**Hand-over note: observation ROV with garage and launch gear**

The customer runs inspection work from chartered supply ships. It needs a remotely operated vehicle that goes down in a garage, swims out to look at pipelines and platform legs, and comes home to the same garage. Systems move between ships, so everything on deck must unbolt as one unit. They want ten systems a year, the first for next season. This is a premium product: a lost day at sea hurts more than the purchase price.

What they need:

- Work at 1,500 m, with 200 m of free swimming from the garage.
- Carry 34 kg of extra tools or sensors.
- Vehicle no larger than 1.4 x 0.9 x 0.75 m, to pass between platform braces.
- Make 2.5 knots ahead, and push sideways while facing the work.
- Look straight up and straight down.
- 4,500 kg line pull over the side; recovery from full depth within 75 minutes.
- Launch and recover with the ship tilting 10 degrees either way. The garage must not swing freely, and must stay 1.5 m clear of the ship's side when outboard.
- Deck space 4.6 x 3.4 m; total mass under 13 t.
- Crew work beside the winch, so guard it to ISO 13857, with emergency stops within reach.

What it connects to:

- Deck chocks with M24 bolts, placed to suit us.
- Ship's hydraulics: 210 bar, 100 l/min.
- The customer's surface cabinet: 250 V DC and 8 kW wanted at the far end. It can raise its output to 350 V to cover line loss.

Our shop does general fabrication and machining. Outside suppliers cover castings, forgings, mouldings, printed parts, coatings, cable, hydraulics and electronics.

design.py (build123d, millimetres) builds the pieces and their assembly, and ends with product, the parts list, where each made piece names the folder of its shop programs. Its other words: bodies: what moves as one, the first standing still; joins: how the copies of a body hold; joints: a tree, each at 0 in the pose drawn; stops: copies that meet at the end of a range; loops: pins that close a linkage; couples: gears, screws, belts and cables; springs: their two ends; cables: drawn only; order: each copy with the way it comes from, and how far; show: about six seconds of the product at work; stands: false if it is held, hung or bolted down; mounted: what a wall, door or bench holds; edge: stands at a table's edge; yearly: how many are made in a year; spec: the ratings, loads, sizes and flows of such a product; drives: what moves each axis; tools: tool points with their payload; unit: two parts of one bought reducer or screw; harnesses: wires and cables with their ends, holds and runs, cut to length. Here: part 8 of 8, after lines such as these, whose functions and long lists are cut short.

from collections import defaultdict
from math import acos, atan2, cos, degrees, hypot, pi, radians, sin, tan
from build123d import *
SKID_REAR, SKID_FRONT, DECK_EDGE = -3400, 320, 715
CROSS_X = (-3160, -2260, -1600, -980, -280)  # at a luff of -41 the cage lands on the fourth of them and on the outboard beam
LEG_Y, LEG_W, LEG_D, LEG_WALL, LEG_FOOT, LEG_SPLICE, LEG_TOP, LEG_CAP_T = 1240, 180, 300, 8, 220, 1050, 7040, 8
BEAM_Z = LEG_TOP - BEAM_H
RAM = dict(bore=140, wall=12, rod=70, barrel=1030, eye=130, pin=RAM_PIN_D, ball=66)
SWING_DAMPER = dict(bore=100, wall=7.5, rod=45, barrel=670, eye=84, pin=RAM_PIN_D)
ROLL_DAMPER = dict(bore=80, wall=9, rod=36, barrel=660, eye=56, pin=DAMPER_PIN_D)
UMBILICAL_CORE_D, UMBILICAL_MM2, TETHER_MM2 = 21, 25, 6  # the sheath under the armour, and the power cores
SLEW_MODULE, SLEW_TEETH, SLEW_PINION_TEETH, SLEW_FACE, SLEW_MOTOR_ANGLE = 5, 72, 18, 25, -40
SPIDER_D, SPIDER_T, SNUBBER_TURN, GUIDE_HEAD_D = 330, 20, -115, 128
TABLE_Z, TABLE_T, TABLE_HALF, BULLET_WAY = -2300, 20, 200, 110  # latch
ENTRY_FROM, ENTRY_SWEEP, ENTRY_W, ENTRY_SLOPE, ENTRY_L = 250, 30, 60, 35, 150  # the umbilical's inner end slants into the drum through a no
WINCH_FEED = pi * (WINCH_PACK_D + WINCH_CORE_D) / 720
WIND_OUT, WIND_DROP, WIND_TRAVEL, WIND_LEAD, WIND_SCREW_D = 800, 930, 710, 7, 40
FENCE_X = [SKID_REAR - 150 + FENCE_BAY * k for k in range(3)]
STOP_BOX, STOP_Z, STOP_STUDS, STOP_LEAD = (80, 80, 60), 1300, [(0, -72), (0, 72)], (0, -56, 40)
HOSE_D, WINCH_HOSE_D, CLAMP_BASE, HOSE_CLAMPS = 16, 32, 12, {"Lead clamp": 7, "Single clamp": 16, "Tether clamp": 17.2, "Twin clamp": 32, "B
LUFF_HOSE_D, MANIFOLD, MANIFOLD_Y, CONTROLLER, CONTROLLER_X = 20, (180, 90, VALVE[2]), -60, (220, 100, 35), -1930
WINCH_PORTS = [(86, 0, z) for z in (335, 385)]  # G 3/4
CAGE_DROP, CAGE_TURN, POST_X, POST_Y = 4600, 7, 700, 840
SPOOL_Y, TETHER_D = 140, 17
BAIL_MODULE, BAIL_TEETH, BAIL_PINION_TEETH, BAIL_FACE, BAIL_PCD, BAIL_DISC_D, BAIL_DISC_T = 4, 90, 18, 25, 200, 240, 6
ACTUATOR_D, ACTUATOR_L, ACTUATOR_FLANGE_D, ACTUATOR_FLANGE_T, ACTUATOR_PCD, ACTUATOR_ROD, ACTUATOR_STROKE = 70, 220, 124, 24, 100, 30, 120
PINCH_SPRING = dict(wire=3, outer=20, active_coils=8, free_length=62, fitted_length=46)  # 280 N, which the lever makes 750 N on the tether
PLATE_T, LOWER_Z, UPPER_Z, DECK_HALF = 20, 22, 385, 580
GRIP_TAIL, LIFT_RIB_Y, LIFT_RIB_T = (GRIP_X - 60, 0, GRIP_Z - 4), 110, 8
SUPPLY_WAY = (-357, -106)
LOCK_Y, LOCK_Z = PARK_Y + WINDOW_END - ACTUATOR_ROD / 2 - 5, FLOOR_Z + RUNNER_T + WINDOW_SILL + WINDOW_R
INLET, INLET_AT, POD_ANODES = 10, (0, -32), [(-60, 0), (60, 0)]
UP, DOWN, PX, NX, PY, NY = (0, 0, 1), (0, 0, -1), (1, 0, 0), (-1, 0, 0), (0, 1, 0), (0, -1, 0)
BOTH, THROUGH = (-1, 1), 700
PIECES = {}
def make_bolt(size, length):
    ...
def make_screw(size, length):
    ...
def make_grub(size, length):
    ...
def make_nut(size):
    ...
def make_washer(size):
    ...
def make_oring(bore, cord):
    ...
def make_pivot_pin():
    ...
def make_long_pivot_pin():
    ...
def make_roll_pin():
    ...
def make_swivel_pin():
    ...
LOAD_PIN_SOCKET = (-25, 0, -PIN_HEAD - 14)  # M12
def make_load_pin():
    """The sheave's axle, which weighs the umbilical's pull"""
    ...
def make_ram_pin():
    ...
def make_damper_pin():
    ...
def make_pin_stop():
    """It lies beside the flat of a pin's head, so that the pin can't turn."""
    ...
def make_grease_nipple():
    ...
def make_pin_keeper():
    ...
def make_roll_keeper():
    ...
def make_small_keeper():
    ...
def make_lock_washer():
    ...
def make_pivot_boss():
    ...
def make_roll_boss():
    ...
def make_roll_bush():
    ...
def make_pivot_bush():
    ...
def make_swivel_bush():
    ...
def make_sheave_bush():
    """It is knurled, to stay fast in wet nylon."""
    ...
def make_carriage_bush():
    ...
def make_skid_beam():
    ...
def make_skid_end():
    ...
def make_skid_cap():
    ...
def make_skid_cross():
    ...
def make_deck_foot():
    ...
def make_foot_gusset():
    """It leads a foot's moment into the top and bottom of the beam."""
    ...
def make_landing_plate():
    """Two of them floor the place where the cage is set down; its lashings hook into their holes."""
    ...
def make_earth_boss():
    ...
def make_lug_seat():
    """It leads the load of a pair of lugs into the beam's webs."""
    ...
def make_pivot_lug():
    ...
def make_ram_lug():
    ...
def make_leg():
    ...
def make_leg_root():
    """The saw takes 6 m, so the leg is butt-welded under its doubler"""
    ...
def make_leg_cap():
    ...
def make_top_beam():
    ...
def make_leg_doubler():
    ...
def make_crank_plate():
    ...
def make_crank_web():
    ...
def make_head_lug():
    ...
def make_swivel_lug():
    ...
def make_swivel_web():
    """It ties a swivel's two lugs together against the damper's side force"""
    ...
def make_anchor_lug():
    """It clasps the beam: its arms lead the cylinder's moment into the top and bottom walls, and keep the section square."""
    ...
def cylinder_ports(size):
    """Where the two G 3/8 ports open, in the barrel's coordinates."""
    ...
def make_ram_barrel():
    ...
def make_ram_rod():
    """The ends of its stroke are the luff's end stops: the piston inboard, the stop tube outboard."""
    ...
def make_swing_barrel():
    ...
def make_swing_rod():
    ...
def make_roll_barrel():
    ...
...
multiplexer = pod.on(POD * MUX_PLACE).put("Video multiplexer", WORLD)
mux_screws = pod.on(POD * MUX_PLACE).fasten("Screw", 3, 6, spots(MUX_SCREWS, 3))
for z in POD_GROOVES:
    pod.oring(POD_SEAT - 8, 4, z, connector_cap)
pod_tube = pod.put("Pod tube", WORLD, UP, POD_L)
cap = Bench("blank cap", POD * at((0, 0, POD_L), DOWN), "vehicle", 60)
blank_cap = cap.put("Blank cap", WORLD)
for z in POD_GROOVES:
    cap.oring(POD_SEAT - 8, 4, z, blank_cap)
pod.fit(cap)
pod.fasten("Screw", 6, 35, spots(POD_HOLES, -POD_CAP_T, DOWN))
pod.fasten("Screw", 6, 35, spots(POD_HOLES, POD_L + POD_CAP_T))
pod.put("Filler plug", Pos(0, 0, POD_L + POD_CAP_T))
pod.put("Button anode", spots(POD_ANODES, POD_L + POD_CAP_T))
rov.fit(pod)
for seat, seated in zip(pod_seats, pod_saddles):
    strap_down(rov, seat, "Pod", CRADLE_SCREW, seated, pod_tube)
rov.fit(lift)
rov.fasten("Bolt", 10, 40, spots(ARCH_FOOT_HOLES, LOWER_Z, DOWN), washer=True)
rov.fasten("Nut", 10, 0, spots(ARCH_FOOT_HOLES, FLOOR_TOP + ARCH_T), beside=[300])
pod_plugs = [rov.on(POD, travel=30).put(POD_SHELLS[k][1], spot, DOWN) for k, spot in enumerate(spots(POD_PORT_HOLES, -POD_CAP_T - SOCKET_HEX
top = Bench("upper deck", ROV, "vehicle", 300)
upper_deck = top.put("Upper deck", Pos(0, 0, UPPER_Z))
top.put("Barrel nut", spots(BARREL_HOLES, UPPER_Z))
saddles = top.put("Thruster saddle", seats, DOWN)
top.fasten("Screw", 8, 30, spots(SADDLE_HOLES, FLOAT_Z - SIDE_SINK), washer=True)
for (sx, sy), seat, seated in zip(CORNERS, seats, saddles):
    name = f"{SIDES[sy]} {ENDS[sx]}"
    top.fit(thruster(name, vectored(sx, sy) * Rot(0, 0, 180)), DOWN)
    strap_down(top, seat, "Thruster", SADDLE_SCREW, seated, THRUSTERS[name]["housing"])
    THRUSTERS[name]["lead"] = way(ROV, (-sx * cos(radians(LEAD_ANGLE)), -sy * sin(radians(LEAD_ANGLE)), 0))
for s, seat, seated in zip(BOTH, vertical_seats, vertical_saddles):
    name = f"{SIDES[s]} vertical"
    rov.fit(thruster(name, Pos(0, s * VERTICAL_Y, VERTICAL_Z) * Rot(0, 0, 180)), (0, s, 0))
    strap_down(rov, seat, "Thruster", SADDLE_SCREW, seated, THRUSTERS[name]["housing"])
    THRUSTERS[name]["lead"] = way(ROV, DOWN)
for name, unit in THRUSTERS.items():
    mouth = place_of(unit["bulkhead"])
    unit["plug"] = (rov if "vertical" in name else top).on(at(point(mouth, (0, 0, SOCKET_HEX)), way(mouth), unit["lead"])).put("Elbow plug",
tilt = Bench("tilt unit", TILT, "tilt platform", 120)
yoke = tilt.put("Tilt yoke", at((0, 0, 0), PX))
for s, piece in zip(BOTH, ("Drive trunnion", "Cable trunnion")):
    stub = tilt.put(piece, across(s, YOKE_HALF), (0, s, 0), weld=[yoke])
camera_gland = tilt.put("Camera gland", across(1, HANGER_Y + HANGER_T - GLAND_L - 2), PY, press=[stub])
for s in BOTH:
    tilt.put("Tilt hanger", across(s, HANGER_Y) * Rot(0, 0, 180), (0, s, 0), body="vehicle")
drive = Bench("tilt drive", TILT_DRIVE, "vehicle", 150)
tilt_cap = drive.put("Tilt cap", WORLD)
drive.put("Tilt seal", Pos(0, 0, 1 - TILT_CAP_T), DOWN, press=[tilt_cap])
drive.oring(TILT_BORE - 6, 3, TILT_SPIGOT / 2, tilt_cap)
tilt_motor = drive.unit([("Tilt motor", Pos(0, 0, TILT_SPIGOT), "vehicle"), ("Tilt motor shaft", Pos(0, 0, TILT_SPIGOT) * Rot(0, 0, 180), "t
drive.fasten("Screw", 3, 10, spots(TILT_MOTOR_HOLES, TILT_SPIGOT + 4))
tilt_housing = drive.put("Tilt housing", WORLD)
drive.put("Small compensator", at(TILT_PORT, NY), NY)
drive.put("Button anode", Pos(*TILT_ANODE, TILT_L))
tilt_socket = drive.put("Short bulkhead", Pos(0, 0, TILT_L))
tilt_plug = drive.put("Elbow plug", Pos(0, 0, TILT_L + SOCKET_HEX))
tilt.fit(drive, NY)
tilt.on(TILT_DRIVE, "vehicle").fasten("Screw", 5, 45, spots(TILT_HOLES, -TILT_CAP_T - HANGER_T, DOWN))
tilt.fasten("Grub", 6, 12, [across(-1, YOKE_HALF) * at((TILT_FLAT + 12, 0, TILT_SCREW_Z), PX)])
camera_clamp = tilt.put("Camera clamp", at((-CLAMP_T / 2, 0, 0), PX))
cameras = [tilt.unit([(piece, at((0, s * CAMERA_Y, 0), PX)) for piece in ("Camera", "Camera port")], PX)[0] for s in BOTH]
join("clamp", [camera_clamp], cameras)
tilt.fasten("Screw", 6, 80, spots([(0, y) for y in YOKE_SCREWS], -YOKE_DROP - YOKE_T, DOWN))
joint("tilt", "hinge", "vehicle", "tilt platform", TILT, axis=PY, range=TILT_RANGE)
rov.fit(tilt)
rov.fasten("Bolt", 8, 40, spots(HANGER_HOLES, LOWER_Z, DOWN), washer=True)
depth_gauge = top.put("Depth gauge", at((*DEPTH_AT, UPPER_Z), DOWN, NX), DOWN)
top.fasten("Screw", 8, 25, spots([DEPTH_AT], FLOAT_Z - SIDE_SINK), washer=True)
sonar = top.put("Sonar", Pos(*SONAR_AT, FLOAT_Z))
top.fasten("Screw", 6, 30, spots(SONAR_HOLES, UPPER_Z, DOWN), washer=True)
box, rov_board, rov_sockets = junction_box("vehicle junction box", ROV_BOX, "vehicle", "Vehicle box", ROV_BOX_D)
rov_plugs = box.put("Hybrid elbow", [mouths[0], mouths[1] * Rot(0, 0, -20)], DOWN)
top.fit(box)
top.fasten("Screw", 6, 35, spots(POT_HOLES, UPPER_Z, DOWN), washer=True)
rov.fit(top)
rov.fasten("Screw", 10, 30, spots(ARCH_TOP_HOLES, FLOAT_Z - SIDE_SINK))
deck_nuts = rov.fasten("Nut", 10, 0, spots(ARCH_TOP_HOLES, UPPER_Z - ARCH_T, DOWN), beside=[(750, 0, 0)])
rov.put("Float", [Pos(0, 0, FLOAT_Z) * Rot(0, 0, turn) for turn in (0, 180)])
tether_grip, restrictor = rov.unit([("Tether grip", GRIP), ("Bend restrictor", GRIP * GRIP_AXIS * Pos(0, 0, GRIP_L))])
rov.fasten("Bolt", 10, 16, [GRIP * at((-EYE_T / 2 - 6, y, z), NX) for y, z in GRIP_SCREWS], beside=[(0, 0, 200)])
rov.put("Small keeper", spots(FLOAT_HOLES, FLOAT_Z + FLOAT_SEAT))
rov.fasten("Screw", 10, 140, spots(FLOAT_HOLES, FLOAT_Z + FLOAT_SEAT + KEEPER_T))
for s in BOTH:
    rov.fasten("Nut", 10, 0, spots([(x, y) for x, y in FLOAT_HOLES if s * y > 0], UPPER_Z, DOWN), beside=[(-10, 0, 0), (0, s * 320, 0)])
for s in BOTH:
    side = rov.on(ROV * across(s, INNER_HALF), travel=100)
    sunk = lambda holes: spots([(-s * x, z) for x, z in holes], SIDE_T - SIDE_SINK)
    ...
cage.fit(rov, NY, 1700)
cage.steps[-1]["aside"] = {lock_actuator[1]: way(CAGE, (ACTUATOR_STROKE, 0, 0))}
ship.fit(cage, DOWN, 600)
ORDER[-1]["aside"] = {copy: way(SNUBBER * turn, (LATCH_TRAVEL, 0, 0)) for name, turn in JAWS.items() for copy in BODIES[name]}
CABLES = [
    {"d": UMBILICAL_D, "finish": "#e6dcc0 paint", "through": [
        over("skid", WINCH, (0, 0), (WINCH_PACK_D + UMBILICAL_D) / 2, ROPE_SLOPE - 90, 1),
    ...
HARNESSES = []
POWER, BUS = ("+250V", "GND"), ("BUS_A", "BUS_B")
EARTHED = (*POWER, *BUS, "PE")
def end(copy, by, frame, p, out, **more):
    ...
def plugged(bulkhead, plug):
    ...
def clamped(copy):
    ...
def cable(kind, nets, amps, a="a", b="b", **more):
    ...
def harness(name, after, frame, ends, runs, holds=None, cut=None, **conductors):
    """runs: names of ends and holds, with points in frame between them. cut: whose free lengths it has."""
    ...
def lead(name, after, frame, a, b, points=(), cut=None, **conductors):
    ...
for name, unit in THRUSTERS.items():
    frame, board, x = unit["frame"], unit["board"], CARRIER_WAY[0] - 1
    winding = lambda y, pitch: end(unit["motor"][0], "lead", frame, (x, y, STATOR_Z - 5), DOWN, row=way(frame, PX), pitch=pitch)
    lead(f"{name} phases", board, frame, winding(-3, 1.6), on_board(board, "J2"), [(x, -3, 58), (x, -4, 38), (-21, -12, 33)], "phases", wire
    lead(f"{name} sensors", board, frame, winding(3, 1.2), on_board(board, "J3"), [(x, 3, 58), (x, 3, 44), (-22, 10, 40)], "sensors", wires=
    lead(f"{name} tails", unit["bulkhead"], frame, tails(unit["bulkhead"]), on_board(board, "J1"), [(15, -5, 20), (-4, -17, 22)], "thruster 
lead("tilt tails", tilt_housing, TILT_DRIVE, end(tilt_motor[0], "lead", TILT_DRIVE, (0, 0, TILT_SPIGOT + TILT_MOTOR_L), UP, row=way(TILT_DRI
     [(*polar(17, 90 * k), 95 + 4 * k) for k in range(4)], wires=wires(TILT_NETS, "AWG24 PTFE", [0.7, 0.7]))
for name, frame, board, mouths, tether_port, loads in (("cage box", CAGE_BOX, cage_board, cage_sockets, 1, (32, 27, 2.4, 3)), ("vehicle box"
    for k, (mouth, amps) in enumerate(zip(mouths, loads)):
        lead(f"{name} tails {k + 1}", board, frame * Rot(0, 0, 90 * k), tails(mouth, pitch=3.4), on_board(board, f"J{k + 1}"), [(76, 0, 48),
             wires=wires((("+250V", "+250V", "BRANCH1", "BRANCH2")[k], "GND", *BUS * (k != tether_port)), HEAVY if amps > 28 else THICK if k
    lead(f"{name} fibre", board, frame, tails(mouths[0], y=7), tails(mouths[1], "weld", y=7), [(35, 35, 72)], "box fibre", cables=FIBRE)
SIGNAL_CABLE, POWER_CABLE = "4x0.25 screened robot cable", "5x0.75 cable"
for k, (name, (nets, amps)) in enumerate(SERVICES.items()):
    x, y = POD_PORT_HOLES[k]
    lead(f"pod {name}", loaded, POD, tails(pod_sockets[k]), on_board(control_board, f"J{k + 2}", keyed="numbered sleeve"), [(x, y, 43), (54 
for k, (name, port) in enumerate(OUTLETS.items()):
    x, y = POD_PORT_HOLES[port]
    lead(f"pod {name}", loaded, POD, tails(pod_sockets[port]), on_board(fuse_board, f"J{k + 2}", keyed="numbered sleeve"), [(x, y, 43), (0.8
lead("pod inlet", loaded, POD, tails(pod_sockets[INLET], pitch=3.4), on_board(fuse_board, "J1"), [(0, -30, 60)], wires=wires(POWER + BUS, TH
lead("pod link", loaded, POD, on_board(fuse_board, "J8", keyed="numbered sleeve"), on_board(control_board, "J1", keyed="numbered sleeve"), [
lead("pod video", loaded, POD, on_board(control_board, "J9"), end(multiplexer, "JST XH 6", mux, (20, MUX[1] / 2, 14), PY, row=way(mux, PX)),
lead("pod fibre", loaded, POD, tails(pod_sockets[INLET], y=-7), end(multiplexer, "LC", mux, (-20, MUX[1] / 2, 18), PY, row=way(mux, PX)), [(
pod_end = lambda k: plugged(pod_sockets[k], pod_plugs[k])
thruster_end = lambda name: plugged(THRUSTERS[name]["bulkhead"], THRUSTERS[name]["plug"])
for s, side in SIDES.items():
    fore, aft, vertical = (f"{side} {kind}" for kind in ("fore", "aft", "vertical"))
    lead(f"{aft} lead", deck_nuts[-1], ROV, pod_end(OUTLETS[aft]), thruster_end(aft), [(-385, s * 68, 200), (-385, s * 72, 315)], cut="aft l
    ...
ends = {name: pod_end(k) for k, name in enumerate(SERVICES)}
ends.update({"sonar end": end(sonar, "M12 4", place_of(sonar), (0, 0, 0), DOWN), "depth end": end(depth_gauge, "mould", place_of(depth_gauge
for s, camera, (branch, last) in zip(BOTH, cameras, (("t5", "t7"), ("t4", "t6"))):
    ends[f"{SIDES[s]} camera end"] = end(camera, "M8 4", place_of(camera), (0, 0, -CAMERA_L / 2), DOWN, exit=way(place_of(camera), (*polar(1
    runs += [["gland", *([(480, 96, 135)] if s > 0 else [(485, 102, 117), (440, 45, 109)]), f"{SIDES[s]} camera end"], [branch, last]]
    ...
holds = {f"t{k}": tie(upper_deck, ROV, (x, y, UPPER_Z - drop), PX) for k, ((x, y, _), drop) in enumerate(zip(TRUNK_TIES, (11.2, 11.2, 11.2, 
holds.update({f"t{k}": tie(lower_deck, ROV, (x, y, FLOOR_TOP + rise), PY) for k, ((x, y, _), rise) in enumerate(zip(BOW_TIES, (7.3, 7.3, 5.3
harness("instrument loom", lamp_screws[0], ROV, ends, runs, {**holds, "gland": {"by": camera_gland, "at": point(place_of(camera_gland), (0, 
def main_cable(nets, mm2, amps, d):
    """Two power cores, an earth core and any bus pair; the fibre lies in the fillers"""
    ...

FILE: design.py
TETHER, UMBILICAL_CORES = main_cable((*POWER, "PE"), TETHER_MM2, 27, TETHER_D), main_cable(EARTHED, UMBILICAL_MM2, 32, UMBILICAL_CORE_D)
lead("pod supply", lamp_screws[0], ROV, plugged(rov_sockets[1], rov_plugs[1]), pod_end(INLET), [(*SUPPLY_WAY, 490), (*SUPPLY_WAY, 370), (-440, -50, 240), (-410, -5, 165)], cables=main_cable(EARTHED, TETHER_MM2, 27, 14.8))
lead("tether tail", lamp_screws[0], ROV, end(tether_grip, "mould", ROV, GRIP_TAIL, NX), plugged(rov_sockets[0], rov_plugs[0]), [(-225, 0, 530)], cables=TETHER)

# In the cage
cage_end = lambda k: plugged(cage_sockets[k], cage_plugs[k])
lead("umbilical tail", box_screws[-1], CAGE, end(termination, "mould", place_of(termination), BOOT_END, NY), cage_end(0), [(-15, -200, 1795), (-55, -370, 1845)], cables=UMBILICAL_CORES)
harness("tether root", box_screws[-1], CAGE, {"a": end(tether_store, "lead", reel.frame * TETHER_ROOT, (0, 0, TETHER_ROOT_L), UP), "b": cage_end(1)},
        [["a", (-390, 320, 1780), (-420, 70, 1805), root_clamp, (-330, -400, 1850), "b"]], {root_clamp: clamped(root_clamp)}, cables=TETHER)
for s, name, motor, port, points in ((-1, "pinch", pinch_motor, 2, [(-385, -160, 1000), (-410, -360, 1080)]), (1, "bail", bail_motor, 3, [(270, 60, 870), (345, -130, 960), (400, -350, 1065)])):
    ends = {"a": end(motor[0], "mould", place_of(motor[0]), GEARMOTOR_LEAD, UP), "b": cage_end(port)}
    runs = [["a", *points, "t0", (s * 630, -440, 1080), "t1", (s * 665, -740, 1200), "t2", (s * 665, -765, 1590), (s * 615, -790, 1690), "t3", "b"]]
    holds, cables = {f"t{k}": clamped(copy) for k, copy in enumerate(lead_clamps[s])}, [cable(POWER_CABLE, EARTHED, [2.7 if s > 0 else 2.4] * 2)]
    if s > 0:  # moulded branches go on to the two actuators
        ends.update({key: end(unit[0], "mould", place_of(unit[0]), ACTUATOR_LEAD, PX) for key, unit in (("drum", drum_actuator), ("lock", lock_actuator))})
        holds.update({f"{key}{k}": clamped(copy) for key, clamps in (("d", drum_clamps), ("l", lock_clamps)) for k, copy in enumerate(clamps)})
        holds.update({f"l{k}": {"by": copy, "at": point(place_of(copy), (LEG_CLIP_EYE, 0, 0)), "along": UP} for k, copy in enumerate(leg_clips, 2)})
        runs += [["b", (230, -560, 1840), "d0", "d1", "d2", (45, 340, 1820), "drum"], ["a", (285, 190, 870), (370, 270, 990), "l0", (430, 760, 1080), "l1", "l2", (620, POST_Y, 670), "l3", (700, 730, LOCK_Z), "lock"]]
        cables += [cable(POWER_CABLE, EARTHED, [0.3, 0.3], *pair) for pair in (("b", "drum"), ("a", "lock"))]
    harness(f"{name} lead", leg_pin, CAGE, ends, runs, holds, cables=cables)

# In the winch drum: the umbilical's inner end, stripped of its armour but not of its sheath
lead("umbilical root", root_plug, WINCH, end(umbilical_store, "lead", place_of(umbilical_store) * UMBILICAL_ROOT, (0, 0, ENTRY_L), UP), plugged(slip_ring[1], root_plug),
     [(170, -690, 260), (225, -665, 130), (160, -648, 20)], cables=UMBILICAL_CORES)


# Hoses
def ports(copy, points, out):
    return [end(copy, "fitting", place_of(copy), p, out) for p in points]


def hoses(name, frame, sources, route, targets, last, d=HOSE_D, cables=()):
    """A pair of hoses, and any cables beside them. route: clamps, and points on the way; last: each one's points after the last clamp."""
    stops, lines = [k for k, item in enumerate(route) if isinstance(item, str)], range(len(sources))
    runs = [[f"a{k}", *route[:stops[0] + 1]] for k in lines] + [route[stops[0]:]] * (len(stops) > 1) + [[route[-1], *last[k], f"b{k}"] for k in lines]
    harness(name, None, frame, {f"{side}{k}": port for side, pair in (("a", sources), ("b", targets)) for k, port in enumerate(pair)}, runs, {route[k]: clamped(route[k]) for k in stops},
            cables=[*({"kind": "black hydraulic hose", "d": d, "from": f"a{k}", "to": f"b{k}"} for k in (0, 1)), *cables])


def off_port(copy, p, frame=WORLD, out=(130, 0, 0)):
    return point(frame.inverse() * place_of(copy) * Pos(*p), out)


section = lambda block, k: ports(block, VALVE_PORTS[k], UP)
box_socket = lambda box, k: end(box, "M12 4", place_of(box), SENSOR_SOCKETS[k], NY, keyed="numbered sleeve")
hoses("winch hoses", WORLD, section(skid_valves, 2), [(-1780, 40, 540), (-2150, 130, 290), *winch_clamps], ports(winch_drive[0], WINCH_PORTS, PX), [[(-2130, 860, 340), (-2170, 1080 + 50 * k, 680), (-2400, 1205 + 50 * k, 980)] for k in (0, 1)], WINCH_HOSE_D)
hoses("traverse hoses", WORLD, section(skid_valves, 1), [(-1750, -100, 500), (-2190, -160, 290), *wind_clamps], ports(wind_motor[0], WIND_PORTS, NX), [[(-2130, -780, 360), (-1930, -WIND_FACE - z, 740)] for _, _, z in WIND_PORTS])
for k, (source, inlet) in enumerate(zip(section(skid_valves, 0)[::-1], ports(manifold, MANIFOLD_INLETS, NY))):
    lead(f"luff hose {k + 1}", None, WORLD, source, inlet, [(CROSS_X[2] - 95, -150, 440 + 50 * k)], cables=[{"kind": "black hydraulic hose", "d": LUFF_HOSE_D, "from": "a", "to": "b"}])
for side, name, ram, clamps in zip(BOTH, ("near", "far"), rams, ram_clamps):
    hoses(f"{name} ram hoses", WORLD, ports(manifold, MANIFOLD_OUTLETS[side], (side, 0, 0)), [(CROSS_X[2] - 120, side * 340, 240), *clamps], ports(ram[0], cylinder_ports(RAM), PX),
          [[*past, off_port(ram[0], p, out=(130, -side * 60, 0))] for past, p in zip(([(-1830, side * 830, 400)], [(-1390, side * 850, 370), (-1370, side * 1130, 800)]), cylinder_ports(RAM))])
FACE, DECK_CABLE, CAN = LEG_D / 2 + 30, "4x0.75 flex cable", ("DECK24", "DECK0", "CAN_H", "CAN_L")
bus_in, bus_out = (end(copy, "M12 4", place_of(copy), p, out) for copy, p, out in zip((head_valves, skid_valves), VALVE_SOCKETS, (NX, PX)))
hoses("head feed", FRAME, [*section(skid_valves, 3), bus_out], [point(FRAME.inverse(), (-1480, 230, 400)), feed_clamps[0], point(FRAME.inverse(), (-1330, 900, 200)), *feed_clamps[1:3], (60, 1020, 130), *feed_clamps[3:8], (FACE, 1130, 6820), *feed_clamps[8:]],
      [*ports(head_valves, VALVE_FEEDS, NX), bus_in], [[(FACE + 60, -680, 6790), (x, -715, z)] for x, z in ((120, 6590), (60, 6590), (120, 6630))],
      cables=[cable(DECK_CABLE, CAN, [2, 2], "a2", "b2")])
for k, name, damper, route in ((0, "near", roll_dampers[0], [(120, -560, 6440), (FACE + 40, -610, 6640), *damper_clamps[:2]]), (1, "far", roll_dampers[1], [(120, -460, 6420), (FACE + 40, -380, 6640), *damper_clamps[2:]])):
    hoses(f"{name} damper hoses", FRAME, section(head_valves, k), route, ports(damper[0], cylinder_ports(ROLL_DAMPER), PX), [[(FACE + 20, (2 * k - 1) * 1060, 6560), off_port(damper[0], p, FRAME, (150, 0, -70))] for p in cylinder_ports(ROLL_DAMPER)])
hoses("swing hoses", FRAME, section(head_valves, 2), [(-110, -430, 6440), *swing_clamps], ports(swing_damper[0], cylinder_ports(SWING_DAMPER), PX),
      [[(-330, -380, 7040 - 40 * k), off_port(swing_damper[0], p, FRAME, (130, -90, 0))] for k, p in enumerate(cylinder_ports(SWING_DAMPER))])
ends = dict(zip(("a0", "a1", "a2", "b0", "b1", "b2"), section(head_valves, 4) + section(head_valves, 3)[:1] + ports(slew_motor[0], SLEW_PORTS, UP) + ports(latch_cylinders["latch"][0], [LATCH_PORT], PY)))
ends.update(a3=end(head_valves, "M12 4", place_of(head_valves), VALVE_SOCKETS[1], PX), b3=box_socket(head_box, 0))

harness("head bundle", None, HEAD, ends,
        [*([f"a{k}", "join"] for k in range(4)), {"via": ["join", (10, -160, -400), *spine_clamps], "cover": "conduit 50"}, *([spine_clamps[1], f"b{k}"] for k in (0, 1)),
         [spine_clamps[1], (70, -190, -1430), (-80, -330, -1560), (-390, -320, -1950), latch_clamp, (-60, -400, -2070), (-95, -260, -2130), "b2"], [spine_clamps[1], (115, -95, -1340), "b3"]],
        {"join": {"at": point(HEAD, (25, -200, -10)), "along": (-0.2, 0.2, -0.96)}, **{copy: clamped(copy) for copy in (*spine_clamps, latch_clamp)}},
        cables=[*({"kind": "black hydraulic hose", "d": HOSE_D, "from": f"a{k}", "to": f"b{k}"} for k in range(3)), cable(DECK_CABLE, CAN, [0.1, 0.1], "a3", "b3")])
harness("latch link", None, SNUBBER, {name: ports(unit[0], [LATCH_LINK], NY)[0] for name, unit in zip("ab", latch_cylinders.values())}, [["a", (200, 90, TABLE_Z - 135), "clamp", (-200, 90, TABLE_Z - 135), "b"]],
        {"clamp": clamped(link_clamp)}, cables=[{"kind": "black hydraulic hose", "d": HOSE_D, "from": "a", "to": "b"}])


def deck_lead(name, frame, a, b, route, nets=CAN, amps=0.1):
    """route: clamps, and points on the way."""
    harness(name, None, frame, {"a": a, "b": b}, [["a", *route, "b"]], {item: clamped(item) for item in route if isinstance(item, str)}, cables=[cable(DECK_CABLE, nets, [amps, amps])])


# Sensors of head and snubber
switch_end = lambda copy: end(copy, "mould", place_of(copy), SWITCH_LEAD, PX)
deck_lead("counter lead", HEAD, box_socket(head_box, 1), end(sheave_counter, "mould", place_of(sheave_counter), COUNTER_LEAD, PX), [(150, -50, -1390), (70, -105, -1410), (-70, -125, -1310), counter_clamp])
deck_lead("load pin lead", HEAD, box_socket(head_box, 3), end(load_pin, "M12 4", place_of(load_pin), LOAD_PIN_SOCKET, DOWN), [(135, 100, -1300), (0, 135, -1265), pin_clamp, (-540, 230, -1110)])
deck_lead("snubber bus", HEAD, box_socket(head_box, 2), box_socket(snubber_box, 1), [(150, 45, -1360), (80, 120, -1380), (-25, 115, -1365), bus_clamp, (-85, 240, -1630), (-150, 400, -1860), rib_clamp, point(Rot(0, 0, SNUBBER_TURN), (-110, -345, -2270))])
deck_lead("dock switch lead", SNUBBER, box_socket(snubber_box, 2), switch_end(dock_switch), [(35, -310, -2250), (75, -220, -2230)], (*CAN[:2], "DOCKED"))
for k, (s, switch, clamp) in enumerate(zip((1, -1), jaw_switches, jaw_clamps), 1):
    deck_lead(f"jaw switch lead {k}", SNUBBER, box_socket(snubber_box, 3 * (s > 0)), switch_end(switch), [(s * 85, -300, -2310), clamp], (*CAN[:2], f"SHUT{k}"))

# Leads of the deck controller; its first socket takes the lead from the operator's console
controller_socket = lambda k: end(deck_controller, "M12 4", place_of(deck_controller), CONTROLLER_SOCKETS[k], UP, keyed="numbered sleeve")
deck_lead("drum encoder lead", WORLD, controller_socket(1), end(slip_ring[0], "M12 4", place_of(slip_ring[0]), DRUM_ENCODER, PX), [(-2020, -900, 190), *sensor_clamps[:2]])
deck_lead("valve bus", WORLD, controller_socket(2), end(skid_valves, "M12 4", place_of(skid_valves), VALVE_SOCKETS[0], NX), [sensor_clamps[3], (-1730, -480, 130), (-1690, -320, 300)], amps=4)
deck_lead("screw encoder lead", WORLD, controller_socket(3), end(wind_motor[0], "M12 4", place_of(wind_motor[0]), SCREW_ENCODER, NY), [(-1830, -915, 180), (-1720, -1000, 290), sensor_clamps[2]])
for k, (s, name, button) in enumerate(zip(BOTH, ("near", "far"), guards["Stop button"]), 4):
    post, beam, cross, *across_skid = stop_clamps[s]
    deck_lead(f"{name} stop lead", WORLD, end(button, "mould", place_of(button), STOP_LEAD, NY), controller_socket(k),
              [post, (FENCE_X[2] + 50, s * 1410, 300), beam, (-1290, s * 1150, 220), cross, *across_skid, (-1800, -930, 215) if s < 0 else (-2020, -850, 70)], ("STOP1", "STOP1_BACK", "STOP2", "STOP2_BACK"))

if __name__ == "__main__":
    assembly = Compound(children=[
        *copies("Pivot pin", make_pivot_pin()),  # Pivot pin
        *copies("Long pivot pin", make_long_pivot_pin()),  # Long pivot pin
        *copies("Roll pin", make_roll_pin()),  # Roll pin
        *copies("Load pin", make_load_pin()),  # Load pin
        *copies("Ram pin", make_ram_pin()),  # Ram pin
        *copies("Damper pin", make_damper_pin()),  # Damper pin
        *copies("Pin stop", make_pin_stop()),  # Pin stop
        *copies("Grease nipple", make_grease_nipple()),  # Grease nipple
        *copies("Pin keeper", make_pin_keeper()),  # Pin keeper
        *copies("Roll keeper", make_roll_keeper()),  # Roll keeper
        *copies("Small keeper", make_small_keeper()),  # Small keeper
        *copies("Lock washer", make_lock_washer()),  # Lock washer
        *copies("Pivot boss", make_pivot_boss()),  # Pivot boss
        *copies("Roll boss", make_roll_boss()),  # Roll boss
        *copies("Roll bush", make_roll_bush()),  # Roll bush
        *copies("Pivot bush", make_pivot_bush()),  # Pivot bush
        *copies("Sheave bush", make_sheave_bush()),  # Sheave bush
        *copies("Carriage bush", make_carriage_bush()),  # Carriage bush
        *copies("Skid beam", make_skid_beam()),  # Skid beam
        *copies("Skid end", make_skid_end()),  # Skid end
        *copies("Skid cap", make_skid_cap()),  # Skid cap
        *copies("Skid cross", make_skid_cross()),  # Skid cross
        *copies("Deck foot", make_deck_foot()),  # Deck foot
        *copies("Foot gusset", make_foot_gusset()),  # Foot gusset
        *copies("Landing plate", make_landing_plate()),  # Landing plate
        *copies("Earth boss", make_earth_boss()),  # Earth boss
        *copies("Lug seat", make_lug_seat()),  # Lug seat
        *copies("Pivot lug", make_pivot_lug()),  # Pivot lug
        *copies("Ram lug", make_ram_lug()),  # Ram lug
        *copies("Leg", make_leg()),  # Leg
        *copies("Leg root", make_leg_root()),  # Leg root
        *copies("Leg cap", make_leg_cap()),  # Leg cap
        *copies("Top beam", make_top_beam()),  # Top beam
        *copies("Leg doubler", make_leg_doubler()),  # Leg doubler
        *copies("Crank plate", make_crank_plate()),  # Crank plate
        *copies("Crank web", make_crank_web()),  # Crank web
        *copies("Head lug", make_head_lug()),  # Head lug
        *copies("Swivel lug", make_swivel_lug()),  # Swivel lug
        *copies("Swivel web", make_swivel_web()),  # Swivel web
        *copies("Swivel pin", make_swivel_pin()),  # Swivel pin
        *copies("Swivel bush", make_swivel_bush()),  # Swivel bush
        *copies("Anchor lug", make_anchor_lug()),  # Anchor lug
        *copies("Ram barrel", make_ram_barrel()),  # Ram barrel
        *copies("Ram rod", make_ram_rod()),  # Ram rod
        *copies("Swing barrel", make_swing_barrel()),  # Swing barrel
        *copies("Swing rod", make_swing_rod()),  # Swing rod
        *copies("Roll barrel", make_roll_barrel()),  # Roll barrel
        *copies("Roll rod", make_roll_rod()),  # Roll rod
        *copies("Link plate", make_link_plate()),  # Link plate
        *copies("Link web", make_link_web()),  # Link web
        *copies("Swivel", make_swivel()),  # Swivel
        *copies("Roll lug", make_roll_lug()),  # Roll lug
        *copies("Crown plate", make_crown_plate()),  # Crown plate
        *copies("Cheek", make_cheek()),  # Cheek
        *copies("Cheek pad", make_cheek_pad()),  # Cheek pad
        *copies("Axle hub", make_axle_hub()),  # Axle hub
        *copies("Axle cap", make_axle_cap()),  # Axle cap
        *copies("Sheave counter", make_sheave_counter()),  # Sheave counter
        *copies("Rope bar", make_rope_bar()),  # Rope bar
        *copies("Cheek lip", make_cheek_lip()),  # Cheek lip
        *copies("Cheek doubler", make_cheek_doubler()),  # Cheek doubler
        *copies("Thrust ring", make_thrust_ring()),  # Thrust ring
        *copies("Head spine", make_head_spine()),  # Head spine
        *copies("Sheave hood", make_sheave_hood()),  # Sheave hood
        *copies("Cheek rib", make_cheek_rib()),  # Cheek rib
        *copies("Rib cap", make_rib_cap()),  # Rib cap
        *copies("Damper ear", make_damper_ear()),  # Damper ear
        *copies("Maker plate", make_maker_plate()),  # Maker plate
        *copies("Sheave front", make_sheave_front()),  # Sheave front
        *copies("Sheave back", make_sheave_back()),  # Sheave back
        *copies("Upper neck", make_upper_neck()),  # Upper neck
        *copies("Lower neck", make_lower_neck()),  # Lower neck
        *copies("Neck flange", make_neck_flange()),  # Neck flange
        *copies("Slew plate", make_slew_plate()),  # Slew plate
        *copies("Lubricator", make_lubricator()),  # Lubricator
        *copies("Grease brush", make_grease_brush()),  # Grease brush
        *copies("Motor cup", make_motor_cup()),  # Motor cup
        *copies("Slewing outer", make_slewing_outer()),  # Slewing outer
        *copies("Slewing inner", make_slewing_inner()),  # Slewing inner
        *copies("Slew gear", make_slew_gear()),  # Slew gear
        *copies("Slew pinion", make_slew_pinion()),  # Slew pinion
        *copies("Slew motor", make_slew_motor()),  # Slew motor
        *copies("Slew motor shaft", make_slew_motor_shaft()),  # Slew motor shaft
        *copies("Rope guide", make_rope_guide()),  # Rope guide
        *copies("Spider plate", make_spider_plate()),  # Spider plate
        *copies("Spider rib", make_spider_rib()),  # Spider rib
        *copies("Slew dog", make_slew_dog()),  # Slew dog
        *copies("Slew stop", make_slew_stop()),  # Slew stop
        *copies("Docking ring", make_docking_ring()),  # Docking ring
        *copies("Ring skirt", make_ring_skirt()),  # Ring skirt
        *copies("Buffer", make_buffer()),  # Buffer
        *copies("Latch table", make_latch_table()),  # Latch table
        *copies("Dock tab", make_dock_tab()),  # Dock tab
        *copies("Dock switch", make_dock_switch()),  # Dock switch
        *copies("Jaw switch", make_jaw_switch()),  # Jaw switch
        *copies("Sensor box", make_sensor_box()),  # Sensor box
        *copies("Latch bracket", make_latch_bracket()),  # Latch bracket
        *copies("Latch plate", make_latch_plate()),  # Latch plate
        *copies("Latch guide", make_latch_guide()),  # Latch guide
        *copies("Latch barrel", make_latch_barrel()),  # Latch barrel
        *copies("Latch rod", make_latch_rod()),  # Latch rod
        *copies("Winch stand", make_winch_stand()),  # Winch stand
        *copies("Stand buttress", make_stand_buttress()),  # Stand buttress
        *copies("Winch core", make_winch_core()),  # Winch core
        *copies("Winch flange", make_winch_flange()),  # Winch flange
        *copies("Drive flange", make_drive_flange()),  # Drive flange
        *copies("Drum hub", make_drum_hub()),  # Drum hub
        *copies("Winch stub", make_winch_stub()),  # Winch stub
        *copies("Umbilical store", make_umbilical_store()),  # Umbilical store
        *copies("Winch drive", make_winch_drive()),  # Winch drive
        *copies("Winch drive hub", make_winch_drive_hub()),  # Winch drive hub
        *copies("Drum bearing", make_drum_bearing()),  # Drum bearing
        *copies("Drum bearing ring", make_drum_bearing_ring()),  # Drum bearing ring
        *copies("Slip ring", make_slip_ring()),  # Slip ring
        *copies("Slip ring rotor", make_slip_ring_rotor()),  # Slip ring rotor
        *copies("Traverse stand", make_traverse_stand()),  # Traverse stand
        *copies("Traverse bar", make_traverse_bar()),  # Traverse bar
        *copies("Stop sleeve", make_stop_sleeve()),  # Stop sleeve
        *copies("Carriage web", make_carriage_web()),  # Carriage web
        *copies("Carriage table", make_carriage_table()),  # Carriage table
        *copies("Roller post", make_roller_post()),  # Roller post
        *copies("Roller", make_roller()),  # Roller
        *copies("Roller bridge", make_roller_bridge()),  # Roller bridge
        *copies("Lead screw", make_lead_screw()),  # Lead screw
        *copies("Lead nut", make_lead_nut()),  # Lead nut
        *copies("Traverse bearing", make_traverse_bearing()),  # Traverse bearing
        *copies("Traverse bearing ring", make_traverse_bearing_ring()),  # Traverse bearing ring
        *copies("Traverse motor", make_traverse_motor()),  # Traverse motor
        *copies("Traverse motor shaft", make_traverse_motor_shaft()),  # Traverse motor shaft
        *copies("Fence post", make_fence_post()),  # Fence post
        *copies("Rear post", make_rear_post()),  # Rear post
        *copies("Guard post", make_guard_post()),  # Guard post
        *copies("Post pad", make_post_pad()),  # Post pad
        *copies("Side screen", make_side_screen()),  # Side screen
        *copies("Rear screen", make_rear_screen()),  # Rear screen
        *copies("Wind guard", make_wind_guard()),  # Wind guard
        *copies("Stop button", make_stop_button()),  # Stop button
        *copies("Valve foot", make_valve_foot()),  # Valve foot
        *copies("Valve block", make_valve_block()),  # Valve block
        *copies("Ram manifold", make_ram_manifold()),  # Ram manifold
        *copies("Deck controller", make_deck_controller()),  # Deck controller
        *copies("Lead clamp", make_lead_clamp()),  # Lead clamp
        *copies("Leg clip", make_leg_clip()),  # Leg clip
        *copies("Single clamp", make_single_clamp()),  # Single clamp
        *copies("Tether clamp", make_tether_clamp()),  # Tether clamp
        *copies("Twin clamp", make_twin_clamp()),  # Twin clamp
        *copies("Bundle clamp", make_bundle_clamp()),  # Bundle clamp
        *copies("Cage post", make_cage_post()),  # Cage post
        *copies("Long rail", make_long_rail()),  # Long rail
        *copies("End rail", make_end_rail()),  # End rail
        *copies("Cross rail", make_cross_rail()),  # Cross rail
        *copies("Roof beam", make_roof_beam()),  # Roof beam
        *copies("Roof beam cap", make_roof_beam_cap()),  # Roof beam cap
        *copies("Lift hub", make_lift_hub()),  # Lift hub
        *copies("Hub plate", make_hub_plate()),  # Hub plate
        *copies("Bullet", make_bullet()),  # Bullet
        *copies("Bullet skirt", make_bullet_skirt()),  # Bullet skirt
        *copies("Umbilical termination", make_umbilical_termination()),  # Umbilical termination
        *copies("Bullet nut", make_bullet_nut()),  # Bullet nut
        *copies("Roof grille", make_roof_grille()),  # Roof grille
        *copies("Side grille", make_side_grille()),  # Side grille
        *copies("End grille", make_end_grille()),  # End grille
        *copies("Weld stud", make_weld_stud()),  # Weld stud
        *copies("Sign plate", make_sign_plate()),  # Sign plate
        *copies("Roof hatch", make_roof_hatch()),  # Roof hatch
        *copies("Corner shield", make_corner_shield()),  # Corner shield
        *copies("Shield rib", make_shield_rib()),  # Shield rib
        *copies("Block cheek", make_block_cheek()),  # Block cheek
        *copies("Beacon clamp", make_beacon_clamp()),  # Beacon clamp
        *copies("Beacon", make_beacon()),  # Beacon
        *copies("Beacon head", make_beacon_head()),  # Beacon head
        *copies("Cage leg", make_cage_leg()),  # Cage leg
        *copies("Leg spacer", make_leg_spacer()),  # Leg spacer
        *copies("Leg pin", make_leg_pin()),  # Leg pin
        *copies("Sleeve pin", make_sleeve_pin()),  # Sleeve pin
        *copies("Leg socket", make_leg_socket()),  # Leg socket
        *copies("Base side", make_base_side()),  # Base side
        *copies("Base end", make_base_end()),  # Base end
        *copies("Floor bearer", make_floor_bearer()),  # Floor bearer
        *copies("Sill stay", make_sill_stay()),  # Sill stay
        *copies("Kerb stay", make_kerb_stay()),  # Kerb stay
        *copies("Floor grating", make_floor_grating()),  # Floor grating
        *copies("Sill", make_sill()),  # Sill
        *copies("Runner", make_runner()),  # Runner
        *copies("Kerb", make_kerb()),  # Kerb
        *copies("Top guide", make_top_guide()),  # Top guide
        *copies("Guide hanger", make_guide_hanger()),  # Guide hanger
        *copies("Guide lug", make_guide_lug()),  # Guide lug
        *copies("Back stop", make_back_stop()),  # Back stop
        *copies("Lock bracket", make_lock_bracket()),  # Lock bracket
        *copies("Lock actuator", make_lock_actuator()),  # Lock actuator
        *copies("Lock bolt", make_lock_bolt()),  # Lock bolt
        *copies("Leg bumper", make_leg_bumper()),  # Leg bumper
        *copies("Fender", make_fender()),  # Fender
        *copies("Rail collar", make_rail_collar()),  # Rail collar
        *copies("Guard rail", make_guard_rail()),  # Guard rail
        *copies("Anode", make_anode()),  # Anode
        *copies("Drum flange", make_drum_flange()),  # Drum flange
        *copies("Drum core", make_drum_core()),  # Drum core
        *copies("Anchor pad", make_anchor_pad()),  # Anchor pad
        *copies("Tether anchor", make_tether_anchor()),  # Tether anchor
        *copies("Tether store", make_tether_store()),  # Tether store
        *copies("Drum web", make_drum_web()),  # Drum web
        *copies("Drum bush", make_drum_bush()),  # Drum bush
        *copies("Drum guide", make_drum_guide()),  # Drum guide
        *copies("Drum hanger", make_drum_hanger()),  # Drum hanger
        *copies("Drum actuator", make_drum_actuator()),  # Drum actuator
        *copies("Drum actuator rod", make_drum_actuator_rod()),  # Drum actuator rod
        *copies("Spooler deck", make_spooler_deck()),  # Spooler deck
        *copies("Deck rib", make_deck_rib()),  # Deck rib
        *copies("Bail bush", make_bail_bush()),  # Bail bush
        *copies("Bail shaft", make_bail_shaft()),  # Bail shaft
        *copies("Bail collar", make_bail_collar()),  # Bail collar
        *copies("Bail disc", make_bail_disc()),  # Bail disc
        *copies("Bail gear", make_bail_gear()),  # Bail gear
        *copies("Bail pinion", make_bail_pinion()),  # Bail pinion
        *copies("Bail arm", make_bail_arm()),  # Bail arm
        *copies("Bail shelf", make_bail_shelf()),  # Bail shelf
        *copies("Feed cheek", make_feed_cheek()),  # Feed cheek
        *copies("Bail roller", make_bail_roller()),  # Bail roller
        *copies("Bail pin", make_bail_pin()),  # Bail pin
        *copies("Pulley", make_pulley()),  # Pulley
        *copies("Pulley axle", make_pulley_axle()),  # Pulley axle
        *copies("Pinch wheel", make_pinch_wheel()),  # Pinch wheel
        *copies("Pinch flange", make_pinch_flange()),  # Pinch flange
        *copies("Pinch spacer", make_pinch_spacer()),  # Pinch spacer
        *copies("Pinch tyre", make_pinch_tyre()),  # Pinch tyre
        *copies("Pinch idler", make_pinch_idler()),  # Pinch idler
        *copies("Pinch plate", make_pinch_plate()),  # Pinch plate
        *copies("Pinch lever", make_pinch_lever()),  # Pinch lever
        *copies("Pinch spring", make_pinch_spring()),  # Pinch spring
        *copies("Spring seat", make_spring_seat()),  # Spring seat
        *copies("Idler axle", make_idler_axle()),  # Idler axle
        *copies("Bellmouth plate", make_bellmouth_plate()),  # Bellmouth plate
        *copies("Bellmouth", make_bellmouth()),  # Bellmouth
        *copies("Gearmotor", make_gearmotor()),  # Gearmotor
        *copies("Gearmotor shaft", make_gearmotor_shaft()),  # Gearmotor shaft
        *copies("Cage box lid", make_cage_box_lid()),  # Cage box lid
        *copies("Cage box pot", make_cage_box_pot()),  # Cage box pot
        *copies("Terminal board", make_terminal_board()),  # Terminal board
        *copies("Spacer", make_spacer()),  # Spacer
        *copies("Bulkhead", make_bulkhead()),  # Bulkhead
        *copies("Hybrid bulkhead", make_hybrid_bulkhead()),  # Hybrid bulkhead
        *copies("Plug", make_plug()),  # Plug
        *copies("Signal plug", make_signal_plug()),  # Signal plug
        *copies("Main plug", make_main_plug()),  # Main plug
        *copies("Button anode", make_button_anode()),  # Button anode
        *copies("Compensator", make_compensator()),  # Compensator
        *copies("Small compensator", make_small_compensator()),  # Small compensator
        *copies("Side plate", make_side_plate()),  # Side plate
        *copies("Lower deck", make_lower_deck()),  # Lower deck
        *copies("Upper deck", make_upper_deck()),  # Upper deck
        *copies("Fender bar", make_fender_bar()),  # Fender bar
        *copies("Barrel nut", make_barrel_nut()),  # Barrel nut
        *copies("Lift arch", make_lift_arch()),  # Lift arch
        *copies("Lift eye", make_lift_eye()),  # Lift eye
        *copies("Lift rib", make_lift_rib()),  # Lift rib
        *copies("Tether grip", make_tether_grip()),  # Tether grip
        *copies("Bend restrictor", make_bend_restrictor()),  # Bend restrictor
        *copies("Float", make_float()),  # Float
        *copies("Trim weight", make_trim_weight()),  # Trim weight
        *copies("Vehicle box lid", make_vehicle_box_lid()),  # Vehicle box lid
        *copies("Vehicle box pot", make_vehicle_box_pot()),  # Vehicle box pot
        *copies("Elbow plug", make_elbow_plug()),  # Elbow plug
        *copies("Hybrid elbow", make_hybrid_elbow()),  # Hybrid elbow
        *copies("Dummy plug", make_dummy_plug()),  # Dummy plug
        *copies("Camera gland", make_camera_gland()),  # Camera gland
        *copies("Short bulkhead", make_short_bulkhead()),  # Short bulkhead
        *copies("Long bulkhead", make_long_bulkhead()),  # Long bulkhead
        *copies("Signal bulkhead", make_signal_bulkhead()),  # Signal bulkhead
        *copies("Main bulkhead", make_main_bulkhead()),  # Main bulkhead
        *copies("Thruster saddle", make_thruster_saddle()),  # Thruster saddle
        *copies("Thruster strap", make_thruster_strap()),  # Thruster strap
        *copies("Pod saddle", make_pod_saddle()),  # Pod saddle
        *copies("Pod strap", make_pod_strap()),  # Pod strap
        *copies("Thruster housing", make_thruster_housing()),  # Thruster housing
        *copies("Tail cap", make_tail_cap()),  # Tail cap
        *copies("Filler plug", make_filler_plug()),  # Filler plug
        *copies("Bearing carrier", make_bearing_carrier()),  # Bearing carrier
        *copies("Seal cartridge", make_seal_cartridge()),  # Seal cartridge
        *copies("Propeller shaft", make_propeller_shaft()),  # Propeller shaft
        *copies("Propeller", make_propeller()),  # Propeller
        *copies("Duct", make_duct()),  # Duct
        *copies("Stator", make_stator()),  # Stator
        *copies("Rotor", make_rotor()),  # Rotor
        *copies("Front bearing outer", make_front_bearing_outer()),  # Front bearing outer
        *copies("Front bearing inner", make_front_bearing_inner()),  # Front bearing inner
        *copies("Rear bearing outer", make_rear_bearing_outer()),  # Rear bearing outer
        *copies("Rear bearing inner", make_rear_bearing_inner()),  # Rear bearing inner
        *copies("Shaft clip", make_shaft_clip()),  # Shaft clip
        *copies("Shaft seal", make_shaft_seal()),  # Shaft seal
        *copies("Seal seat", make_seal_seat()),  # Seal seat
        *copies("Wave washer", make_wave_washer()),  # Wave washer
        *copies("Drive pin", make_drive_pin()),  # Drive pin

        *copies("Drive board", make_drive_board()),  # Drive board
        *copies("Pod tube", make_pod_tube()),  # Pod tube
        *copies("Connector cap", make_connector_cap()),  # Connector cap
        *copies("Blank cap", make_blank_cap()),  # Blank cap
        *copies("Card tray", make_card_tray()),  # Card tray
        *copies("Tray disc", make_tray_disc()),  # Tray disc
        *copies("Control board", make_control_board()),  # Control board
        *copies("Fuse board", make_fuse_board()),  # Fuse board
        *copies("Board rest", make_board_rest()),  # Board rest
        *copies("Video multiplexer", make_video_multiplexer()),  # Video multiplexer
        *copies("Tilt hanger", make_tilt_hanger()),  # Tilt hanger
        *copies("Tilt yoke", make_tilt_yoke()),  # Tilt yoke
        *copies("Drive trunnion", make_drive_trunnion()),  # Drive trunnion
        *copies("Cable trunnion", make_cable_trunnion()),  # Cable trunnion
        *copies("Tilt cap", make_tilt_cap()),  # Tilt cap
        *copies("Tilt housing", make_tilt_housing()),  # Tilt housing
        *copies("Tilt motor", make_tilt_motor()),  # Tilt motor
        *copies("Tilt motor shaft", make_tilt_motor_shaft()),  # Tilt motor shaft
        *copies("Tilt seal", make_tilt_seal()),  # Tilt seal
        *copies("Camera clamp", make_camera_clamp()),  # Camera clamp
        *copies("Camera", make_camera()),  # Camera
        *copies("Camera port", make_camera_port()),  # Camera port
        *copies("Lamp", make_lamp()),  # Lamp
        *copies("Lamp glass", make_lamp_glass()),  # Lamp glass
        *copies("Sonar", make_sonar()),  # Sonar
        *copies("Depth gauge", make_depth_gauge()),  # Depth gauge
        *copies("Bolt M10x16", make_bolt(10, 16)),  # Bolt M10x16
        *copies("Washer M10", make_washer(10)),  # Washer M10
        *copies("Bolt M20x60", make_bolt(20, 60)),  # Bolt M20x60
        *copies("Grub M10x20", make_grub(10, 20)),  # Grub M10x20
        *copies("Bolt M10x30", make_bolt(10, 30)),  # Bolt M10x30
        *copies("Bolt M12x25", make_bolt(12, 25)),  # Bolt M12x25
        *copies("Screw M8x30", make_screw(8, 30)),  # Screw M8x30
        *copies("Bolt M16x45", make_bolt(16, 45)),  # Bolt M16x45
        *copies("Bolt M8x35", make_bolt(8, 35)),  # Bolt M8x35
        *copies("Screw M12x60", make_screw(12, 60)),  # Screw M12x60
        *copies("Screw M8x25", make_screw(8, 25)),  # Screw M8x25
        *copies("Bolt M8x25", make_bolt(8, 25)),  # Bolt M8x25
        *copies("Bolt M10x50", make_bolt(10, 50)),  # Bolt M10x50
        *copies("Nut M16", make_nut(16)),  # Nut M16
        *copies("Grub M8x16", make_grub(8, 16)),  # Grub M8x16
        *copies("Bolt M16x70", make_bolt(16, 70)),  # Bolt M16x70
        *copies("Bolt M16x65", make_bolt(16, 65)),  # Bolt M16x65
        *copies("Screw M10x100", make_screw(10, 100)),  # Screw M10x100
        *copies("Washer M8", make_washer(8)),  # Washer M8
        *copies("Bolt M8x20", make_bolt(8, 20)),  # Bolt M8x20
        *copies("Bolt M8x12", make_bolt(8, 12)),  # Bolt M8x12
        *copies("Bolt M10x70", make_bolt(10, 70)),  # Bolt M10x70
        *copies("Bolt M8x16", make_bolt(8, 16)),  # Bolt M8x16
        *copies("Nut M8", make_nut(8)),  # Nut M8
        *copies("Grub M8x12", make_grub(8, 12)),  # Grub M8x12
        *copies("Screw M6x25", make_screw(6, 25)),  # Screw M6x25
        *copies("Washer M6", make_washer(6)),  # Washer M6
        *copies("Bolt M12x45", make_bolt(12, 45)),  # Bolt M12x45
        *copies("Bolt M12x50", make_bolt(12, 50)),  # Bolt M12x50
        *copies("Nut M12", make_nut(12)),  # Nut M12
        *copies("Bolt M8x30", make_bolt(8, 30)),  # Bolt M8x30
        *copies("Screw M6x30", make_screw(6, 30)),  # Screw M6x30
        *copies("Nut M6", make_nut(6)),  # Nut M6
        *copies("Oring 250x4", make_oring(250, 4)),  # Oring 250x4
        *copies("Screw M3x6", make_screw(3, 6)),  # Screw M3x6
        *copies("Screw M6x16", make_screw(6, 16)),  # Screw M6x16
        *copies("Screw M8x120", make_screw(8, 120)),  # Screw M8x120
        *copies("Screw M10x120", make_screw(10, 120)),  # Screw M10x120
        *copies("Screw M10x130", make_screw(10, 130)),  # Screw M10x130
        *copies("Nut M10", make_nut(10)),  # Nut M10
        *copies("Bolt M12x80", make_bolt(12, 80)),  # Bolt M12x80
        *copies("Bolt M8x40", make_bolt(8, 40)),  # Bolt M8x40
        *copies("Screw M5x12", make_screw(5, 12)),  # Screw M5x12
        *copies("Screw M5x16", make_screw(5, 16)),  # Screw M5x16
        *copies("Oring 192x4", make_oring(192, 4)),  # Oring 192x4
        *copies("Screw M6x35", make_screw(6, 35)),  # Screw M6x35
        *copies("Screw M8x45", make_screw(8, 45)),  # Screw M8x45
        *copies("Bolt M10x40", make_bolt(10, 40)),  # Bolt M10x40
        *copies("Oring 69x3", make_oring(69, 3)),  # Oring 69x3
        *copies("Screw M4x16", make_screw(4, 16)),  # Screw M4x16
        *copies("Oring 38x2", make_oring(38, 2)),  # Oring 38x2
        *copies("Screw M4x45", make_screw(4, 45)),  # Screw M4x45
        *copies("Oring 50x3", make_oring(50, 3)),  # Oring 50x3
        *copies("Screw M3x10", make_screw(3, 10)),  # Screw M3x10
        *copies("Screw M5x45", make_screw(5, 45)),  # Screw M5x45
        *copies("Grub M6x12", make_grub(6, 12)),  # Grub M6x12
        *copies("Screw M6x80", make_screw(6, 80)),  # Screw M6x80
        *copies("Screw M10x30", make_screw(10, 30)),  # Screw M10x30
        *copies("Screw M10x140", make_screw(10, 140)),  # Screw M10x140
        *copies("Screw M8x55", make_screw(8, 55)),  # Screw M8x55
        *copies("Screw M8x40", make_screw(8, 40)),  # Screw M8x40
    ])

product = {
    "name": "Observation ROV with garage cage and A-frame",
    "yearly": 10,

    "pieces": PIECES,
    "bodies": dict(BODIES),
    "joins": JOINS,
    "joints": JOINTS,
    "loops": LOOPS,
    "stops": [{"joint": "level wind", "at": side * WIND_TRAVEL, "between": pair} for side, *pair in zip(BOTH, slide_bushes[0], stop_sleeves)]
    + [{"joint": "rotator", "at": turn, "between": [slew_dog, stop]} for turn, stop in zip(SLEW_RANGE, slew_stops)],
    "couples": [
        {"follows": "slew pinion", "drive": "rotator", "ratio": -SLEW_TEETH / SLEW_PINION_TEETH, "between": [slew_pinion, slew_gear]},
        {"follows": "bail pinion", "drive": "bail", "ratio": -BAIL_TEETH / BAIL_PINION_TEETH, "between": [bail_pinion, bail_gear]},
        {"follows": "lead screw", "drive": "level wind", "ratio": -360 / WIND_LEAD, "between": [lead_screw, lead_nut], "unit": True},
        {"follows": "lower", "drive": "winch", "ratio": WINCH_FEED, "drum": umbilical_store},
    ],
    "springs": [{"copy": pinch_spring, "from": ["pinch lever", point(place_of(pinch_spring))], "to": ["cage", point(place_of(pinch_spring), (0, 0, PINCH_SPRING["fitted_length"]))]}],
    "drives": [
        {"joint": "winch", "by": winch_drive, "rated": 31500, "peak": 40000, "speed": 40, "brake": True},  # 4500 kgf at 0.5 m/s
        {"joint": "level wind", "by": wind_motor, "rated": 12000, "peak": 15000, "speed": 8},
        {"joint": "luff", "by": rams[0], "rated": 325000, "peak": 430000, "speed": 2, "brake": True},  # both rams pulling, at 160 and 210 bar; one is named, and their counterbalance valves are the brake
        {"joint": "swing", "by": swing_damper, "rated": 29500, "peak": 38500, "speed": 5},  # pulling, at 160 and 210 bar
        {"joint": "roll", "by": roll_dampers[0], "rated": 15000, "peak": 18500, "speed": 5},  # both cylinders, up to their relief; one is named
        {"joint": "rotator", "by": slew_motor, "rated": 1400, "peak": 1500, "speed": 10, "brake": True},  # its holding valve is the brake
        *[{"joint": name, "by": unit, "rated": 7000, "peak": 10000, "speed": 40} for name, unit in latch_cylinders.items()],
        {"joint": "bail", "by": bail_motor, "rated": 270, "peak": 300, "speed": 85},  # 0.5 m/s of tether
        {"joint": "pinch", "by": pinch_motor, "rated": 55, "peak": 60, "speed": 410},
        {"joint": "drum traverse", "by": drum_actuator, "rated": 3000, "peak": 4000, "speed": 8, "brake": True},  # its screw is the brake
        {"joint": "lock", "by": lock_actuator, "rated": 800, "peak": 1000, "speed": 30, "brake": True},  # its screw is the brake
        {"joint": "tilt", "by": tilt_motor, "rated": 10, "peak": 15, "speed": 20, "brake": True},  # its worm is the brake
        *[{"joint": f"{name} propeller", "by": unit["motor"], "rated": 5, "peak": 7, "speed": 10800} for name, unit in THRUSTERS.items()],
    ],
    "tools": [{"on": lower_deck, "at": point(ROV, (0, 0, LOWER_Z)), "payload_kg": 34}],
    "spec": {"grams": 11300000,
             "volts": 250, "watts": 8000, "ip": 68,  # of vehicle and cage; the deck gear is IP66
             "loads": [{"on": top_beam, "newtons": 44000, "way": DOWN, "at": point(FRAME, (0, 0, BEAM_Z))}]},  # the frame's 4500 kg working load
    "harnesses": HARNESSES,
    "cables": CABLES,
    "order": ORDER,
    "show": [
        {"move": {"luff": -30, "swing": 30, "rotator": -CAGE_TURN}, "seconds": 0.9},
        {"move": {"luff": 0, "swing": 0}, "seconds": 0.9},
        {"move": {"rotator": 25, **LATCH_OPEN}, "seconds": 0.4},
        {"move": {"winch": 70, "sheave": 65, "level wind": 6, "roll": 3, "lock": ACTUATOR_STROKE}, "seconds": 1},
        {"light": True, "seconds": 0.2},
        {"move": {"flight.slide": 2200, "bail": 300, "drum traverse": 14, "pinch": 740, **{f"{name} propeller": 720 for name in THRUSTERS}}, "seconds": 1.2},
        {"move": {"flight.turn": -50, "tilt": 90, **{f"{name} propeller": 1260 for name in THRUSTERS}}, "seconds": 0.9},
    ],
    "stands": False,
    "mounted": deck_feet,
    "edge": [1, 0, DECK_EDGE],
}
